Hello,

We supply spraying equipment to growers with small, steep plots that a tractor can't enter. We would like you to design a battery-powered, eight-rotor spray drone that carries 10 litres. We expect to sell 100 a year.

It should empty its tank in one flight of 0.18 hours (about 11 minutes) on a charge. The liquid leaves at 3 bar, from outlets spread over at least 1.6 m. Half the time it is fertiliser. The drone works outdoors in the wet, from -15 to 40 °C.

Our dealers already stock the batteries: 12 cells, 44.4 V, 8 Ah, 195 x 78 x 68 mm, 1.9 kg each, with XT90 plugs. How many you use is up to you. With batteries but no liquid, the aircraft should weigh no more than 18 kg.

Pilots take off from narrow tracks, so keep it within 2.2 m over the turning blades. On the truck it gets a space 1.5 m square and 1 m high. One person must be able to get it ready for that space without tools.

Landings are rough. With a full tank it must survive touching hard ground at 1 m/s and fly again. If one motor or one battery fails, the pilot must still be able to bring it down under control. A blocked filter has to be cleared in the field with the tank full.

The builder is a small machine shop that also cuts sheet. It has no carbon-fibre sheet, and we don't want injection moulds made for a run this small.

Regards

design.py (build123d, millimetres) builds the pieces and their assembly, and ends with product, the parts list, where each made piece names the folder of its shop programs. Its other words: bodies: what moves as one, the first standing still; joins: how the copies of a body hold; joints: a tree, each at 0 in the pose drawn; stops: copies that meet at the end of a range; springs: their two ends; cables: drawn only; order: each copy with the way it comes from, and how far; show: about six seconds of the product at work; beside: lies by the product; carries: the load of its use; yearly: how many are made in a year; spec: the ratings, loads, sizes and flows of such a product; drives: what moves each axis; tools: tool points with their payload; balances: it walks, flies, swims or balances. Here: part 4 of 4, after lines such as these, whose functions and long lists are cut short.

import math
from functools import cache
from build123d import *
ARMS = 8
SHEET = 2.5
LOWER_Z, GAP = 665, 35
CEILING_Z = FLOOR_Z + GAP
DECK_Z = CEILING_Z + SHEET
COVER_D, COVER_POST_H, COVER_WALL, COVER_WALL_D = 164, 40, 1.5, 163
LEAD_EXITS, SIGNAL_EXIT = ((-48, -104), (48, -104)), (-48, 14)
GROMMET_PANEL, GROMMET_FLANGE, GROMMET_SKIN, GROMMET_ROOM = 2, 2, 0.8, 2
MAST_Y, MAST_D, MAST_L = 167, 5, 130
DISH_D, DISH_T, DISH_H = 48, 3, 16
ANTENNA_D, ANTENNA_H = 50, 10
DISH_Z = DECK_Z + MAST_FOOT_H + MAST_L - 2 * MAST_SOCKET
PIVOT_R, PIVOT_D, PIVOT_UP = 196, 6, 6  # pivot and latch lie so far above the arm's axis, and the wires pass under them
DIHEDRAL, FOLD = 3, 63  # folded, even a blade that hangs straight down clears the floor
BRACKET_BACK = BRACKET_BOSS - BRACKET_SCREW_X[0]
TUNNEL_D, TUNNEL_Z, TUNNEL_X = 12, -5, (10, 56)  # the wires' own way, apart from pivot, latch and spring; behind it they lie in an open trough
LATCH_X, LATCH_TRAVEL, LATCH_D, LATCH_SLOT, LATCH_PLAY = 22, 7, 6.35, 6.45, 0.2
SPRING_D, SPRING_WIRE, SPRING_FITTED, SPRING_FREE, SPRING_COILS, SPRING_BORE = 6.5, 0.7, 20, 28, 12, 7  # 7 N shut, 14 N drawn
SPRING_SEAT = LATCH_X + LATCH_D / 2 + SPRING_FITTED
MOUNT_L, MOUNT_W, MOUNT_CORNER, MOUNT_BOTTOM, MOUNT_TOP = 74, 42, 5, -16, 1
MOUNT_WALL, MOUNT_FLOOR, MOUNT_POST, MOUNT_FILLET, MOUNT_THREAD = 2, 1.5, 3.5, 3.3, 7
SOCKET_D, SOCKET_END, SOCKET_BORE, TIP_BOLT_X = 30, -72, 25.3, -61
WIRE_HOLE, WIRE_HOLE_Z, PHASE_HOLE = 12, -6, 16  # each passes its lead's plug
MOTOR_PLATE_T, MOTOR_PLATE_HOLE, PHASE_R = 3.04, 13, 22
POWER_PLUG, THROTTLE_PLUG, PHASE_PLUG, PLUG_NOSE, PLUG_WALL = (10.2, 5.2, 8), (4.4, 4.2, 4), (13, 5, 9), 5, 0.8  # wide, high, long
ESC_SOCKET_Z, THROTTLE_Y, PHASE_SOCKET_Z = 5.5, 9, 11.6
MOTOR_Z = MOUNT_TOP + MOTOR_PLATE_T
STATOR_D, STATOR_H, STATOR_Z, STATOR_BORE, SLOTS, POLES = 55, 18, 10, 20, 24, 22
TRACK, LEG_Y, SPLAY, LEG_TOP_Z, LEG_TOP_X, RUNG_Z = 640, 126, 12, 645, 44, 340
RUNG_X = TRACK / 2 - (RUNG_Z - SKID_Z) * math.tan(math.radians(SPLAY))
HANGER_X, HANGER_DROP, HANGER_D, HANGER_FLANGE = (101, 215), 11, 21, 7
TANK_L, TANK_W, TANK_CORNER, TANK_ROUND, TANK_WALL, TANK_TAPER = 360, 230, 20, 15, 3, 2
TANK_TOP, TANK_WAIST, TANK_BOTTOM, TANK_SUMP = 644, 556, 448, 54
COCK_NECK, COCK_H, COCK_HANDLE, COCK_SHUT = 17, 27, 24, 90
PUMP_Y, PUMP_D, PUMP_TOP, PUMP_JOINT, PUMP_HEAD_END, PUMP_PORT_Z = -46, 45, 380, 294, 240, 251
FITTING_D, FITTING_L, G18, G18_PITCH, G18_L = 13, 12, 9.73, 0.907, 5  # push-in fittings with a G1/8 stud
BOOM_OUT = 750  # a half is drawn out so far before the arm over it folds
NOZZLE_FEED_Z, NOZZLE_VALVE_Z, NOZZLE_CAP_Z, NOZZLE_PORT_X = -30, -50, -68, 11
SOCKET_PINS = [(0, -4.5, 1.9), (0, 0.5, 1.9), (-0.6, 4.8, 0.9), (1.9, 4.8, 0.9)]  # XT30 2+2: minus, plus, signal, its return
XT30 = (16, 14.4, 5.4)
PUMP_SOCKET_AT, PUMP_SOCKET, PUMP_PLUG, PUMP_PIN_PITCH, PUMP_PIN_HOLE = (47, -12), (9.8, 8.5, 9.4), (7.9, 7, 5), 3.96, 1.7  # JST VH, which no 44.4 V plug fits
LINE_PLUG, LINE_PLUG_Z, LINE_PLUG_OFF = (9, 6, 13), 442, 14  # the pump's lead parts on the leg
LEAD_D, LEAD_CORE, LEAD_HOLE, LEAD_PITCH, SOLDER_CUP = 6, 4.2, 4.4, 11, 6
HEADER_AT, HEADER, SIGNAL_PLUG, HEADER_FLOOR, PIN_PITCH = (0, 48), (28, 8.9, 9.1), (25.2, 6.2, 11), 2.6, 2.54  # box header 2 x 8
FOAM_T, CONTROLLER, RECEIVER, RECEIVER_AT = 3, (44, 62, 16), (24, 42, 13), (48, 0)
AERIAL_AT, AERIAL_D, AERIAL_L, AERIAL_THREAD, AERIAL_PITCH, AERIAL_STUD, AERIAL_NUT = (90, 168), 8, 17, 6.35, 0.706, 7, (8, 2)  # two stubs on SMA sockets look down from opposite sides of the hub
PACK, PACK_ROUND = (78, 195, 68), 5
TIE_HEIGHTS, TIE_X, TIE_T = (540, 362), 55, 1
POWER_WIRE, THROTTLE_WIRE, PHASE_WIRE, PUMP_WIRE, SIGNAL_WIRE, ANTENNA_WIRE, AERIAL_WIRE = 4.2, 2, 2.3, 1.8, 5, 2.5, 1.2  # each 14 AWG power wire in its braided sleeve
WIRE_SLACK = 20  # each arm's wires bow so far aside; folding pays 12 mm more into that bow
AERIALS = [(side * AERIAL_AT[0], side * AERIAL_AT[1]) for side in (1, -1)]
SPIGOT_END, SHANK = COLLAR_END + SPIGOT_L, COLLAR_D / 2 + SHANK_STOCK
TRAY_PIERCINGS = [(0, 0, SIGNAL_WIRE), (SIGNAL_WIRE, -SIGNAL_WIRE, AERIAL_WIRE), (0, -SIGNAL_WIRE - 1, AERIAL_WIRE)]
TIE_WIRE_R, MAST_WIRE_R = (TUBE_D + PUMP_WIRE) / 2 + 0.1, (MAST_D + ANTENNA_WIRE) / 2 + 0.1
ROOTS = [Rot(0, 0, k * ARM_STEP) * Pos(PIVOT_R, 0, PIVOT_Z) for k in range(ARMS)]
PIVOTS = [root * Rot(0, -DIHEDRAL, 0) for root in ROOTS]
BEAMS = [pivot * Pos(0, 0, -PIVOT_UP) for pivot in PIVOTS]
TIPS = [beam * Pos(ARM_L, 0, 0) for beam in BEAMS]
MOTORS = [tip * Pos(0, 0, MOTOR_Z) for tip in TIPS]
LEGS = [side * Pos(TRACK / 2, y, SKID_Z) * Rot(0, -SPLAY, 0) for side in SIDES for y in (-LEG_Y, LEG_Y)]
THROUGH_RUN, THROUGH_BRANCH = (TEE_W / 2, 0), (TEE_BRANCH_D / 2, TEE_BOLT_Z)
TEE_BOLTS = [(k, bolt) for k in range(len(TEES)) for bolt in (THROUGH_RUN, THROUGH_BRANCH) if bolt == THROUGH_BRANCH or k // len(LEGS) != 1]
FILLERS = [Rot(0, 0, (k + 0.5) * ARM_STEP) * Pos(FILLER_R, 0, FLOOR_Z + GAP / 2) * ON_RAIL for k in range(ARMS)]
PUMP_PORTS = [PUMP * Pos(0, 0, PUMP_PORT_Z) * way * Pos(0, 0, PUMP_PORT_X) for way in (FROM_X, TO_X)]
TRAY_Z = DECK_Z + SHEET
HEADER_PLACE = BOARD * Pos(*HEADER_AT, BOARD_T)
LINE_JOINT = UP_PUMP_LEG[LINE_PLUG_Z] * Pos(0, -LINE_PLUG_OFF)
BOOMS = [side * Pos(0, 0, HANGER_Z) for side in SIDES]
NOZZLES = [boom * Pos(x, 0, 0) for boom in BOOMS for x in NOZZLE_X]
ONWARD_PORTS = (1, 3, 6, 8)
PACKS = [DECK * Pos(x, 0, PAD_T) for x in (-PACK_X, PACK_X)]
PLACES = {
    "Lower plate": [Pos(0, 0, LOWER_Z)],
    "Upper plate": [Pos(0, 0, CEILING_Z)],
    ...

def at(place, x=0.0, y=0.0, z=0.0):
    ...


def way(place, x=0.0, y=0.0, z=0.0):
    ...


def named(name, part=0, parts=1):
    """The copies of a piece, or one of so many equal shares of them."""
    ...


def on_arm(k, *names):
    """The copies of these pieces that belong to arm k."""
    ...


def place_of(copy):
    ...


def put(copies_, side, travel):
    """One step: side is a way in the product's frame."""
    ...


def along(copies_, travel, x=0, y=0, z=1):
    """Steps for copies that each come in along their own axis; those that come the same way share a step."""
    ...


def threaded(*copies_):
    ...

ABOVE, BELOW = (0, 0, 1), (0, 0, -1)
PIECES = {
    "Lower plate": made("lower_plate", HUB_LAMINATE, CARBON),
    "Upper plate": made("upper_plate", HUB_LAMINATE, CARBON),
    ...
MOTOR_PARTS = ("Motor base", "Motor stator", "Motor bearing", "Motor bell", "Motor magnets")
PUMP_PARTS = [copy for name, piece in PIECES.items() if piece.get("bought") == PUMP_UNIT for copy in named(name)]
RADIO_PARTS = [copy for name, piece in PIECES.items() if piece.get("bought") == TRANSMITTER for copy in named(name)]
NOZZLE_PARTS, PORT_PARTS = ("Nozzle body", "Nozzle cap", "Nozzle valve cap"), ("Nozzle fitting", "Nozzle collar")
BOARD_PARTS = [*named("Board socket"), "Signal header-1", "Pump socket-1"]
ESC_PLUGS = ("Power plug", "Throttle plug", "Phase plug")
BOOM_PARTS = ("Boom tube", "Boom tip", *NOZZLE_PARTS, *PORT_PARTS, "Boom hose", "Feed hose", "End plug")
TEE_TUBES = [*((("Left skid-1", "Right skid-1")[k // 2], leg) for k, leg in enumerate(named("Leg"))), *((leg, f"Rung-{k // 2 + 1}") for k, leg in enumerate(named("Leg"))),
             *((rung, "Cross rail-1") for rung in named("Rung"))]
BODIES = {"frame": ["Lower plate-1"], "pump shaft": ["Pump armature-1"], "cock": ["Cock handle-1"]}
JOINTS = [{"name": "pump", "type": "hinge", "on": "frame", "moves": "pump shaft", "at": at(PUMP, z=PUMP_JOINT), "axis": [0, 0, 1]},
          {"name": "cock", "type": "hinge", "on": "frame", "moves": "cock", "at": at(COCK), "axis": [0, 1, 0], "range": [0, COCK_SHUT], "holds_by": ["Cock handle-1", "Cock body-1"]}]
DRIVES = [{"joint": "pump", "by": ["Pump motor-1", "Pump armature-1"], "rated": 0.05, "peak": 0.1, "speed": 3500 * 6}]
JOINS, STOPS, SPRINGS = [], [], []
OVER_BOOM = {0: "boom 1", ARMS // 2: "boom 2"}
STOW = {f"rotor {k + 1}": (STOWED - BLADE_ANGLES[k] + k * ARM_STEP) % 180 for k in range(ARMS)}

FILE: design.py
for k in range(ARMS):
    n = k + 1
    knuckle_, pin, tube_, mount_ = on_arm(k, "Knuckle", "Latch pin", "Arm tube", "Motor mount")
    BODIES[f"arm {n}"] = on_arm(k, "Knuckle", "Pivot bush", "Brake ring", "Latch spring", "Arm tube", "Root screw, thread lock", "Motor mount", "Tip bolt", "Tip nut", "Mount bush", "Speed controller",
                                *ESC_PLUGS, "Motor plate", "Plate bush", "Motor plate screw, thread lock", "Motor screw, thread lock", "Motor base", "Motor stator", "Motor bearing")
    BODIES[f"latch {n}"] = on_arm(k, "Latch pin", "Latch knob")
    BODIES[f"rotor {n}"] = on_arm(k, "Motor bell", "Motor magnets", "adapter", "Adapter screw, thread lock", "propeller", "cap", "Propeller screw, thread lock")
    JOINTS += [
        {"name": f"fold {n}", "type": "hinge", "on": "frame", "moves": f"arm {n}", "at": at(ROOTS[k]), "axis": way(ROOTS[k], y=1), "range": [0, FOLD],
         "after": {f"latch {n}": LATCH_TRAVEL, f"rotor {n}": STOW[f"rotor {n}"], **({OVER_BOOM[k]: BOOM_OUT} if k in OVER_BOOM else {})},
         "holds_by": [pin, f"Hinge bracket-{n}"]},  # spread and folded
        {"name": f"latch {n}", "type": "slide", "on": f"arm {n}", "moves": f"latch {n}", "at": at(PIVOTS[k], LATCH_X), "axis": way(BEAMS[k], x=1), "range": [0, LATCH_TRAVEL]},
        {"name": f"rotor {n}", "type": "hinge", "on": f"arm {n}", "moves": f"rotor {n}", "at": at(MOTORS[k]), "axis": way(MOTORS[k], z=1)}]
    DRIVES.append({"joint": f"rotor {n}", "by": on_arm(k, "Motor stator", "Motor bell"), "rated": 0.8, "peak": 1.3, "speed": 6600 * 6})
    STOPS += [*({"joint": f"fold {n}", "at": end, "between": [knuckle_, f"Hinge bracket-{n}"]} for end in (0, FOLD)),
              {"joint": f"latch {n}", "at": 0, "between": [pin, f"Hinge bracket-{n}"]}, {"joint": f"latch {n}", "at": LATCH_TRAVEL, "between": [pin, knuckle_]}]
    SPRINGS.append({"copy": f"Latch spring-{n}", "from": [f"arm {n}", at(PIVOTS[k], SPRING_SEAT)], "to": [f"latch {n}", at(PIVOTS[k], SPRING_SEAT - SPRING_FITTED)]})
    JOINS += [[tube_, knuckle_, "glue"], [tube_, mount_, "glue"],  # they cure in a jig that holds the motor's seat parallel to the pivot
              *([bush, knuckle_, "press"] for bush in on_arm(k, "Pivot bush")), *([dowel, f"Hinge bracket-{n}", "press"] for dowel in on_arm(k, "Bracket pin")),
              *([plug, f"Speed controller-{n}", "press"] for plug in on_arm(k, *ESC_PLUGS)),
              [f"Speed controller-{n}", mount_, "glue"],  # thermal tape
              [f"Mount bush-{n}", mount_, "glue"], [f"Plate bush-{n}", f"Motor plate-{n}", "glue"]]
for b in range(2):
    BODIES[f"boom {b + 1}"] = [copy for name in BOOM_PARTS for copy in named(name, b, 2)]
    JOINTS.append({"name": f"boom {b + 1}", "type": "slide", "on": "frame", "moves": f"boom {b + 1}", "at": at(BOOMS[b], HANGER_X[0]), "axis": way(BOOMS[b], x=1), "range": [0, BOOM_OUT],
                   "after": {"cock": COCK_SHUT}, "comes_out": True, "holds_by": [f"Boom hanger-{2 * b + 1}", f"Boom tube-{b + 1}"]})
    STOPS.append({"joint": f"boom {b + 1}", "at": 0, "between": [f"Boom tip-{b + 1}", f"Stop screw, thread lock-{b + 1}"]})
    JOINS.append([f"Boom tip-{b + 1}", f"Boom tube-{b + 1}", "glue"])
JOINS += [
    *([strap, "Upper plate-1", "linked"] for strap in named("Pack strap")),  # led through two slots
    *([strap, f"Battery pack-{2 - k // 2}", "tie"] for k, strap in enumerate(named("Pack strap"))),  # drawn tight and shut by hook and loop
    *([pad, "Upper plate-1", "glue"] for pad in named("Grip pad")),
    *([ring, "Upper plate-1", "snap"] for ring in named("Lead grommet")),
    ["Tray grommet-1", "Controller tray-1", "snap"], ["Pump grommet-1", "Lead filler-1", "snap"], ["Cover grommet-1", "Cover wall-1", "snap"],
    ["Cover gasket-1", "Upper plate-1", "glue"], ["Cover wall-1", "Cover lid-1", "glue"],
    ["Controller pad-1", "Controller tray-1", "glue"], ["Flight controller-1", "Controller pad-1", "glue"],  # the pad's own adhesive
    ["Receiver-1", "Controller tray-1", "glue"], ["GPS antenna-1", "Antenna dish-1", "glue"],  # double-sided tape
    ["Mast pin-1", "Mast foot-1", "press"], ["Mast rod-1", "Mast foot-1", "glue"], ["Mast rod-1", "Antenna dish-1", "glue"],
    *([socket, "Power board-1", "solder"] for socket in BOARD_PARTS),
    ["Signal plug-1", "Signal header-1", "snap"],
    # plugs hold by their spring contacts, which are greased against the spray, and are pulled by hand
    *([plug, socket, "press"] for ends in (("Board plug", "Board socket"), ("Pump plug", "Pump socket"), ("Line plug", "Line socket"), ("Pack socket", "Pack plug"))
      for plug, socket in zip(*map(named, ends))),
    *([f"{which} {colour} lead-1", end, "solder"] for k, which in enumerate(("First", "Second")) for colour in ("red", "black") for end in ("Power board-1", f"Pack plug-{k + 1}")),
    *([plug, ("Left skid-1", "Right skid-1")[k // 2], "press"] for k, plug in enumerate(named("Skid plug"))),
    *([tee, tube, "glue"] for tee, tubes in zip(named("Tee"), TEE_TUBES) for tube in tubes),
    *([fitting, "Tank-1", "weld"] for fitting in ("Filler neck-1", "Outlet boss-1", *named("Tank lug"))),  # spin welded
    *([insert, lug, "press"] for insert, lug in zip(named("Tank insert"), named("Tank lug"))),  # set hot
    *([tube, "Lower plate-1", "glue"] for tube in named("Tank sleeve")),  # so they stay when the tank comes off
    *([tie, "Leg-2" if k < len(TIE_HEIGHTS) else "Cross rail-1", "tie"] for k, tie in enumerate(named("Cable tie"))),
    *([tie, "Mast rod-1", "tie"] for tie in named("Mast tie")),
    *([f"Nozzle body-{k + 1}", f"Boom tube-{k // 3 + 1}", "clamp"] for k in range(6)),
    ["Suction hose-1", "Outlet elbow-1", "press"], ["Suction hose-1", "Pump fitting-1", "press"],
    *([hose, f"Nozzle fitting-{port + 1 + end}", "press"] for hose, port in zip(named("Boom hose"), ONWARD_PORTS) for end in (0, 1)),
    ["Feed hose-1", "Nozzle fitting-1", "press"], ["Feed hose-2", "Nozzle fitting-6", "press"], ["Pump hose-1", "Pump fitting-2", "press"], ["Pump hose-1", "Hose tee-1", "press"],
]


def arm_steps(k):
    """An arm is built aside, from its knuckle outward, and its bracket goes on last. Its lead is drawn through from the root, with the two small plugs ahead."""
    of, out, back, up = lambda *names: on_arm(k, *names), way(BEAMS[k], x=1), way(BEAMS[k], x=-1), way(BEAMS[k], z=1)
    motor = [put(of(*MOTOR_PARTS), up, 50), put(of("Motor plate"), way(BEAMS[k], z=-1), 20), *along(of("Motor screw, thread lock"), 15), *along(of("Plate bush"), 10)]
    controller = [put(of("Speed controller"), up, 20), *along(of(*ESC_PLUGS), 10)]
    return {"group": f"arm {k + 1}", "steps": [
        put(of("Knuckle"), up, 40), *along(of("Pivot bush"), 10), put(of("Latch spring"), back, 70), *along(of("Latch pin"), 50), *along(of("Latch knob"), 15),
        put(of("Arm tube"), out, 45), *along(of("Root screw, thread lock"), 10),
        put(of("Motor mount"), out, 45), *along(of("Tip bolt"), 40), *along(of("Tip nut"), 10),
        {"put": of("Mount bush"), "path": [[12 * v for v in out], [35 * v for v in up]]}, {"group": f"controller {k + 1}", "steps": controller}, put([f"@controller {k + 1}"], up, 35),
        {"group": f"motor {k + 1}", "steps": motor}, put([f"@motor {k + 1}"], up, 30), *along(of("Motor plate screw, thread lock"), 45),
        put(of("adapter"), up, 15), *along(of("Adapter screw, thread lock"), 25),
        *along(of("Brake ring"), 10), put(of("Hinge bracket"), back, 55), *along(of("Pivot screw"), 50), *along(of("Pivot washer"), 15), *along(of("Pivot nut"), 15)]}


def tee_bolts(tees, through):
    numbers = [TEE_BOLTS.index((k, through)) + 1 for k in tees]
    return [*along([f"Tee bolt-{n}" for n in numbers], 30), *along([f"Tee nut-{n}" for n in numbers], 10)]


def side_steps(s):
    """A side frame: the rung and then the skid are pushed up both legs, and the frame cures on a flat jig that sets the rung's height."""
    feet, knees, middle, down = (2 * s, 2 * s + 1), (4 + 2 * s, 5 + 2 * s), [8 + s], way(LEGS[2 * s], z=-1)
    tees = lambda numbers: [f"Tee-{n + 1}" for n in numbers]
    rung = [put([f"Rung-{s + 1}"], ABOVE, 30), *along(tees(middle), 140, y=1, z=0), *along(tees(knees), 30, z=-1), *tee_bolts(middle, THROUGH_RUN), *tee_bolts(knees, THROUGH_BRANCH)]
    runner = [put([("Left skid-1", "Right skid-1")[s]], ABOVE, 30), *(put([tee], (0, 1, 0), 380) for tee in sorted(tees(feet), key=lambda t: place_of(t).position.Y)),
              *tee_bolts(feet, THROUGH_RUN), *along(named("Skid plug", s, 2), 15)]
    return {"group": f"side {s + 1}", "steps": [
        {"group": f"rung {s + 1}", "steps": rung}, put([f"@rung {s + 1}"], ABOVE, 30), *along([f"Leg-{n + 1}" for n in feet], 350),
        {"group": f"skid {s + 1}", "steps": runner}, put([f"@skid {s + 1}"], down, 40), *tee_bolts(feet, THROUGH_BRANCH)]}


def strip_steps(b):
    strip = [put([f"Hanger strip-{b + 1}"], ABOVE, 20), put([f"Stop screw, thread lock-{b + 1}"], ABOVE, 25), put([f"Stop nut-{b + 1}"], BELOW, 25)]
    return [{"group": f"strip {b + 1}", "steps": strip}, put([f"@strip {b + 1}"], BELOW, 20)]


def boom_steps(b):
    out = way(BOOMS[b], x=1)
    nozzle = lambda k: [*(f"{name}-{3 * b + k + 1}" for name in NOZZLE_PARTS), *(copy for name in PORT_PARTS for copy in named(name, b, 2)[2 * k:2 * k + 2])]
    hoses = named("Boom hose", b, 2)
    half = [put([f"Boom tube-{b + 1}"], ABOVE, 30), *along([f"Boom tip-{b + 1}"], 20, z=-1), put(nozzle(0), out, 700), put([hoses[0]], out, 330), put(nozzle(1), out, 380), put([hoses[1]], out, 330), put(nozzle(2), out, 60),
            *along([f"Feed hose-{b + 1}"], 220), *along([f"End plug-{b + 1}"], 30)]
    return [{"group": f"boom {b + 1}", "steps": half}, put([f"@boom {b + 1}"], out, BOOM_OUT)]


ORDER = [
    put(["Lower plate-1"], ABOVE, 20), put(named("Aerial"), BELOW, 15), put(named("Aerial nut"), ABOVE, 15),
    put(named("Leg bracket"), BELOW, 20), put(named("Hub spacer"), ABOVE, 45),
    *(step for k in range(ARMS) for step in (arm_steps(k), put([f"@arm {k + 1}"], ABOVE, 50), *along(on_arm(k, "Lower bracket screw, thread lock"), 15))),
    {"group": "board", "steps": [put(["Power board-1"], ABOVE, 20), put(BOARD_PARTS, ABOVE, 15)]},
    put(named("Board spacer"), ABOVE, 20), put(named("Board screw, thread lock"), BELOW, 20), put(["@board"], ABOVE, 40), put(named("Board post"), ABOVE, 15),
    *along(named("Board plug"), 15, x=1, z=0), put(["Signal plug-1", "Pump plug-1"], ABOVE, 20), put(named("Tank sleeve"), ABOVE, 45),
    {"group": "lead filler", "steps": [put(["Lead filler-1"], ABOVE, 20), *along(["Pump grommet-1"], 15)]}, put(["@lead filler"], ABOVE, 45), put(named("Rim filler"), ABOVE, 45),
    {"group": "deck", "steps": [
        put(["Upper plate-1"], ABOVE, 20), put(named("Lead grommet"), ABOVE, 15), put(["Cover gasket-1"], ABOVE, 15),
        {"group": "mast foot", "steps": [put(["Mast foot-1"], ABOVE, 15), put(["Mast pin-1"], BELOW, 10)]}, put(["@mast foot"], ABOVE, 15), put(["Mast screw, thread lock-1"], BELOW, 15),
        put(["Mast rod-1"], ABOVE, 20), put(["Antenna dish-1"], ABOVE, 20), put(["GPS antenna-1"], ABOVE, 15),  # its arrow is lined up with the nose
        put(named("Grip pad"), ABOVE, 15), *(threaded(strap, tape) for strap, tape in zip(named("Pack strap"), named("Strap hook tape")))]},
    put(["@deck"], ABOVE, 40), put(named("Bracket pin"), ABOVE, 45), put(named("Upper bracket screw, thread lock"), ABOVE, 110), put(named("Spacer screw, thread lock"), ABOVE, 15),
    *(threaded(f"{which} red lead-1", f"{which} black lead-1") for which in ("First", "Second")), *along(named("Pack plug"), 90),
    {"group": "tray", "steps": [put(["Controller tray-1"], ABOVE, 20), put(["Tray grommet-1"], ABOVE, 15), put(named("Cover post"), ABOVE, 15), put(named("Post screw, thread lock"), BELOW, 15),
                                put(["Controller pad-1"], ABOVE, 45), put(["Flight controller-1", "Receiver-1"], ABOVE, 45)]},
    put(["@tray"], ABOVE, 40), put(named("Tray screw"), ABOVE, 50),
    {"group": "cover", "steps": [put(["Cover wall-1"], ABOVE, 50), put(["Cover lid-1"], ABOVE, 20), *along(["Cover grommet-1"], 15)]}, put(["@cover"], ABOVE, 50), put(named("Lid screw"), ABOVE, 15),
    side_steps(0), put(["@side 1"], (1, 0, 0), 70), put(["Cross rail-1"], (-1, 0, 0), 40), side_steps(1), put(["@side 2"], (-1, 0, 0), 70),
    *tee_bolts((8, 9), THROUGH_BRANCH), put(named("Leg bolt, thread lock"), BELOW, 30),
    {"group": "tank", "steps": [
        put(["Tank-1"], ABOVE, 20), put(["Filler neck-1", *named("Tank lug")], ABOVE, 15), put(["Outlet boss-1"], BELOW, 15), put(named("Tank insert"), ABOVE, 15),
        put(["Outlet seal-1"], BELOW, 15), put(["Cock body-1", "Cock handle-1"], BELOW, 20), put(["Strainer-1"], BELOW, 20), put(["Outlet elbow-1", "Elbow collar-1"], BELOW, 20),
        put(["Filler sieve-1"], ABOVE, 45), put(["Filler cap-1", "Vent valve-1"], ABOVE, 25)]},
    {"put": ["@tank"], "path": [[0, 0, -4], [-TANK_L - 100, 0, 0]]}, put(named("Tank screw"), ABOVE, 55),  # it slides in between the legs, and so comes out for rinsing
    *along(named("Rail clamp"), 20, y=1, z=0), *strip_steps(0), *strip_steps(1), put(named("Boom hanger"), BELOW, 20), *along(named("Hanger bolt, thread lock"), 35),
    put(["Pump plate-1"], (0, -1, 0), 20), *along(named("Pump clamp bolt"), 35), *along(named("Pump clamp nut"), 15),
    put(["Hose tee-1", *named("Hose tee collar")], (0, 1, 0), 30), *along(named("Hose tee bolt"), 20), *along(named("Hose tee nut"), 15),
    put(PUMP_PARTS, (0, -1, 0), 30), *along(named("Pump bolt"), 25), *along(named("Pump nut"), 15),
    # the two curved hoses are bent by hand and pushed in at both ends
    threaded("Suction hose-1"), threaded("Pump hose-1"), put(["Line socket-1"], (0, -1, 0), 20), *along(["Line plug-1"], 15), {"put": [*named("Cable tie"), *named("Mast tie")], "in_place": "tied"},
    *(step for k in range(ARMS) for step in (*along(on_arm(k, "propeller"), 20), *along(on_arm(k, "cap"), 15), *along(on_arm(k, "Propeller screw, thread lock"), 25))),
    *boom_steps(0), *boom_steps(1), *along(named("Pinch screw"), 20),
    put(named("Battery pack"), (0, 1, 0), 320), *along(named("Pack socket"), 40, z=-1), put(RADIO_PARTS, ABOVE, 80),
]


def point(body, place, where, heading):
    return [body, at(place, *where), way(place, *heading)]


def cable(d, finish, *through):
    return {"d": d, "finish": finish, "through": list(through)}


def arm_cables(k):
    """The sleeved power pair and the throttle lead from the board's plug, through the knuckle's tunnel, to their plugs at the speed controller; the three phases from their plug to the motor."""
    arm, root, beam, tip, plug = f"arm {k + 1}", ROOTS[k], BEAMS[k], TIPS[k], PLACES["Board plug"][k]
    power, throttle, phases = (PLACES[name][k] for name in ESC_PLUGS)
    ahead, half, found = (1, 0, 0), POWER_WIRE / 2 + 0.05, []
    for d, finish, pin_y, y, z, end in ((POWER_WIRE, "black rubber", SOCKET_PINS[0][1], -half, -0.6, power * Pos(2.5, 0, POWER_PLUG[2])),
                                        (POWER_WIRE, "#d8391f plastic", SOCKET_PINS[1][1], half, -0.6, power * Pos(-2.5, 0, POWER_PLUG[2])),
                                        (THROTTLE_WIRE, "white plastic", SOCKET_PINS[2][1], 0, 2, throttle * Pos(0, 0, THROTTLE_PLUG[2]))):
        low = TUNNEL_Z + z - PIVOT_UP
        found.append(cable(d, finish,
                           point("frame", plug, (XT30[0] + 8, pin_y, XT30[2] / 2), ahead), point("frame", root, (-72, y + WIRE_SLACK, low), ahead), point("frame", root, (-BRACKET_BACK, y, low), ahead),
                           *(point(arm, beam, (x, y, TUNNEL_Z + z), ahead) for x in (TUNNEL_X[0], SPRING_SEAT)), *(point(arm, beam, (x, y, z - 3), ahead) for x in (TUNNEL_X[1] + 6, SPIGOT_END)),
                           *(point(arm, tip, (x, y, WIRE_HOLE_Z + z), ahead) for x in (SOCKET_END - 20, -MOUNT_L / 2)), point(arm, end, (0, 0, 0), (0, 0, -1))))
    for y in (-2.6, 0, 2.6):
        found.append(cable(PHASE_WIRE, "black rubber", point(arm, phases, (-y, 0, PHASE_PLUG[2]), (0, 0, 1)),
                           point(arm, tip, (8 - PHASE_R, y, MOUNT_BOTTOM + MOUNT_FLOOR + PHASE_SOCKET_Z), (-1, 0, 0)),
                           *(point(arm, tip, (-PHASE_R, y, z), (0, 0, 1)) for z in (MOTOR_Z + 1, MOTOR_Z + STATOR_Z - 2.5))))
    return found


def pump_cables(finish, side):
    """From the board through a rim filler and down a leg to the in-line plug, and from its socket across to the pump."""
    world, down, gap = Pos(), (0, 0, -1), side * (PUMP_WIRE / 2 + 0.1)
    upper_tie, lower_tie = (point("frame", tie, (gap, -TIE_WIRE_R, 0), down) for tie in PLACES["Cable tie"][:-1])
    plug, filler = PLACES["Pump plug"][0], FILLERS[0]
    return [cable(PUMP_WIRE, "black rubber",
                  point("frame", plug, (side * PUMP_PIN_PITCH / 2, 0, PUMP_PLUG[2]), (0, 0, 1)), point("frame", plug, (gap + 2, 9 - gap, PUMP_PLUG[2] + 7), (1, 1, 0)),
                  *(point("frame", filler, (-gap, 0, z), (0, 0, 1)) for z in (-60, SHEET + GROMMET_FLANGE)), point("frame", filler, (6 - gap, -24, 24), (0.3, -1, 0)),
                  upper_tie, point("frame", LINE_JOINT, (gap, 0, LINE_PLUG[2]), down)),
            cable(PUMP_WIRE, finish, point("frame", LINE_JOINT, (gap, 0, -LINE_PLUG[2]), down), lower_tie,
                  point("frame", world, (RUNG_X - 40, LEG_Y - 30 + gap, RUNG_Z + 4), (-1, -0.4, 0)),
                  point("frame", world, (HANGER_X[0], 30 + gap, RUNG_Z + TIE_WIRE_R), (-1, -0.7, 0)),
                  point("frame", world, (TIE_X, gap, RUNG_Z + TIE_WIRE_R), (-1, 0, 0)),
                  point("frame", world, (26 + gap, -16 - gap, PUMP_TOP + 6), (-0.5, -0.7, 0.5)),
                  point("frame", world, (12 + gap, PUMP_Y + 12 - gap, PUMP_TOP), down))]


def aerial_cable(k):
    """From the receiver round the flight controller's nose, down through the tray's grommet, and under the deck to its aerial."""
    (x, y), (dx, dy, _), ahead = AERIALS[k], TRAY_PIERCINGS[k + 1], -CONTROLLER[1] / 2 - 4 - 2 * k
    hole = (SIGNAL_EXIT[0] + dx, SIGNAL_EXIT[1] + dy)
    return cable(AERIAL_WIRE, "grey plastic", ["frame", [RECEIVER_AT[0] - 6 + 3 * k, -RECEIVER[1] / 2, TRAY_Z + 7], [0, -1, 0]], ["frame", [0, ahead, TRAY_Z + 7], [-1, 0, 0]],
                 ["frame", [hole[0], hole[1] - 10, TRAY_Z + 10], [0, 1, 0]], ["frame", [*hole, DECK_Z], [0, 0, -1]],
                 ["frame", [hole[0] + x / 14, hole[1] + y / 14, CEILING_Z - 6], [x, y, 0]], ["frame", [0.85 * x, 0.85 * y, CEILING_Z - 10], [x, y, 0]], ["frame", [x, y, LOWER_Z + AERIAL_STUD], [0, 0, -1]])


def pack_cable(k, finish, side):
    """From a pack's front end in an arch to its socket."""
    socket, inward = PLACES["Pack socket"][k], 1 - 2 * k
    return cable(LEAD_D, finish,
                 point("frame", PACKS[k], (side * 14, -PACK[1] / 2, PACK[2] - 16), (0, -1, 0)),
                 point("frame", socket, (side * LEAD_PITCH / 2 - 35 * inward, 0, -30), (inward, 0, -0.2)),
                 point("frame", socket, (side * LEAD_PITCH / 2, 0, 0), (0, 0, 1)))


# Supply rails
#   44.4 V: two 12S packs of equal charge in parallel, each on its own XT90 plug, which is the switch. No fuse is common to all rotors.
#     Flight on one pack is to be tested. Each pack still lacks its ideal diode, so a sound one also feeds a shorted or emptier one, which can catch fire.
#     68 A over a flight, 83 A in hover with a full tank (42 A a plug), and 180 A for the second or two of full throttle (90 A a plug).
#     The power board's planes carry it through a 30 A fuse for each arm to eight XT30 2+2 sockets, and a sleeved 14 AWG pair from each to its speed controller.
#     That draws 10 A in hover and limits itself to 22.5 A, which is 1 kW, or 1.3 N m at 6600 rpm. It feeds its motor by three phase wires, and senses the rotor from their voltage.
#   12 V, 5 A: a converter on the power board, with a 3 A slow fuse behind it that passes the start and clears a stall. A transistor switches the pump (2.5 A, 5 A at the start),
#     whose 20 AWG pair runs from a JST VH socket, by a plug on the leg, to its two terminals.
#   5 V, 3 A: a second converter, behind a 1 A fuse, feeds the flight controller by the 16-core lead, and through it the receiver and the GPS antenna.
# Signals: that lead brings eight throttle pulses and the pump's to the board, and takes the packs' voltage back; each arm's lead takes its pulse on. Two coaxial leads run from the receiver to its aerials.
# Stopping: there is no stop button. The radio disarms the flight controller, which stops all rotors and the pump; without a signal it stops the pump and lands.
CONTROLLER_Z = TRAY_Z + FOAM_T + CONTROLLER[2] / 2
CABLES = [
    *(one for k in range(ARMS) for one in arm_cables(k)),
    *pump_cables("#d8391f plastic", 1), *pump_cables("black rubber", -1), aerial_cable(0), aerial_cable(1),
    *(pack_cable(k, finish, side) for k in range(2) for finish, side in (("#d8391f plastic", -1), ("black rubber", 1))),
    cable(SIGNAL_WIRE, "grey plastic", point("frame", HEADER_PLACE, (-SIGNAL_PLUG[0] / 2, 0, HEADER[2] + 3), (-1, 0, 0)), ["frame", [SIGNAL_EXIT[0], HEADER_AT[1] - 14, CEILING_Z - 13], [0, -1, 0]],
          ["frame", [*SIGNAL_EXIT, DECK_Z + 1], [0, 0, 1]], ["frame", [-CONTROLLER[0] / 2, SIGNAL_EXIT[1], CONTROLLER_Z + 4], [1, 0, 0]]),
    cable(2, "white plastic", ["frame", [RECEIVER_AT[0] - RECEIVER[0] / 2, 0, TRAY_Z + 8], [-1, 0, 0]], ["frame", [CONTROLLER[0] / 2, 0, CONTROLLER_Z], [-1, 0, 0]]),
    cable(ANTENNA_WIRE, "black rubber", ["frame", [0, MAST_Y - ANTENNA_D / 2, DISH_Z + DISH_H + 3], [0, -1, 0]], ["frame", [0, MAST_Y - ANTENNA_D / 2 - 9, DISH_Z + DISH_H - 6], [0, 0, -1]],
          ["frame", [0, MAST_Y - 18, DISH_Z], [0, 1, -0.4]], *(point("frame", tie, (0, -MAST_WIRE_R, 0), (0, 0, -1)) for tie in PLACES["Mast tie"][::-1]),
          *(point("frame", PLACES["Cover grommet"][0], (0, 0, z), (0, 0, -1)) for z in (45, -COVER_WALL - GROMMET_FLANGE)), ["frame", [14, CONTROLLER[1] / 2, CONTROLLER_Z], [0, -1, 0]]),
]


def running(turns):
    """Neighbouring rotors turn against each other; the pump runs with them."""
    return {**{f"rotor {k + 1}": STOW[f"rotor {k + 1}"] + (-360 if k % 2 else 360) * turns for k in range(ARMS)}, "pump": 360 * turns}


def every(joint, value):
    """The arms that fold with the boom in place."""
    return {f"{joint} {k + 1}": value for k in range(ARMS) if k not in OVER_BOOM}


product = {
    "name": "Octocopter agricultural spray drone",
    "yearly": 100,
    "balances": True,
    "pieces": PIECES,
    "bodies": BODIES,
    "joins": JOINS,
    "joints": JOINTS,
    "stops": STOPS,
    "springs": SPRINGS,
    "drives": DRIVES,
    "tools": [{"on": "Tank-1", "at": [0, 0, TANK_WAIST], "payload_kg": 10}],
    "cables": CABLES,
    "order": ORDER,
    "beside": RADIO_PARTS,
    "carries": [{"on": ["Tank-1"], "newtons": 100}],
    "show": [{"move": running(6), "seconds": 3.2, "steady": True}, {"move": {"cock": COCK_SHUT, **every("latch", LATCH_TRAVEL)}, "seconds": 0.3}, {"move": every("fold", FOLD), "seconds": 1.1},
             {"move": every("latch", 0), "seconds": 0.2}, {"move": every("latch", LATCH_TRAVEL), "seconds": 0.2}, {"move": every("fold", 0), "seconds": 1.1},
             {"move": {"cock": 0, **every("latch", 0)}, "seconds": 0.3}],
    "spec": {
        "grams": 14900,
        "volts": 44.4, "watts": 3000, "run_hours": 0.18,  # the mean of a flight that empties the tank
        "use": "outdoor, wet", "celsius": [-15, 40],
        "loads": [{"on": "Motor plate-1", "newtons": 55, "way": way(TIPS[0], z=1), "at": at(MOTORS[0])},  # one rotor at full throttle
                  {"in": "Pump hose-1", "bar": 5}],  # the pressure switch cuts out here
        "flows": [{"of": "water", "bar": 0.02, "in": [0, 0, TANK_BOTTOM + 2 * TANK_WALL], "out": at(PUMP_PORTS[0], z=FITTING_L / 2), "bore": 4,  # the tank's head
                   "open": {"cock": 0}, "shut": {"cock": COCK_SHUT}},
                  {"of": "water", "bar": 3, "in": at(PUMP_PORTS[1], z=FITTING_L / 2), "out": at(NOZZLES[0], z=NOZZLE_CAP_Z - 20), "bore": 3}],
    },
}
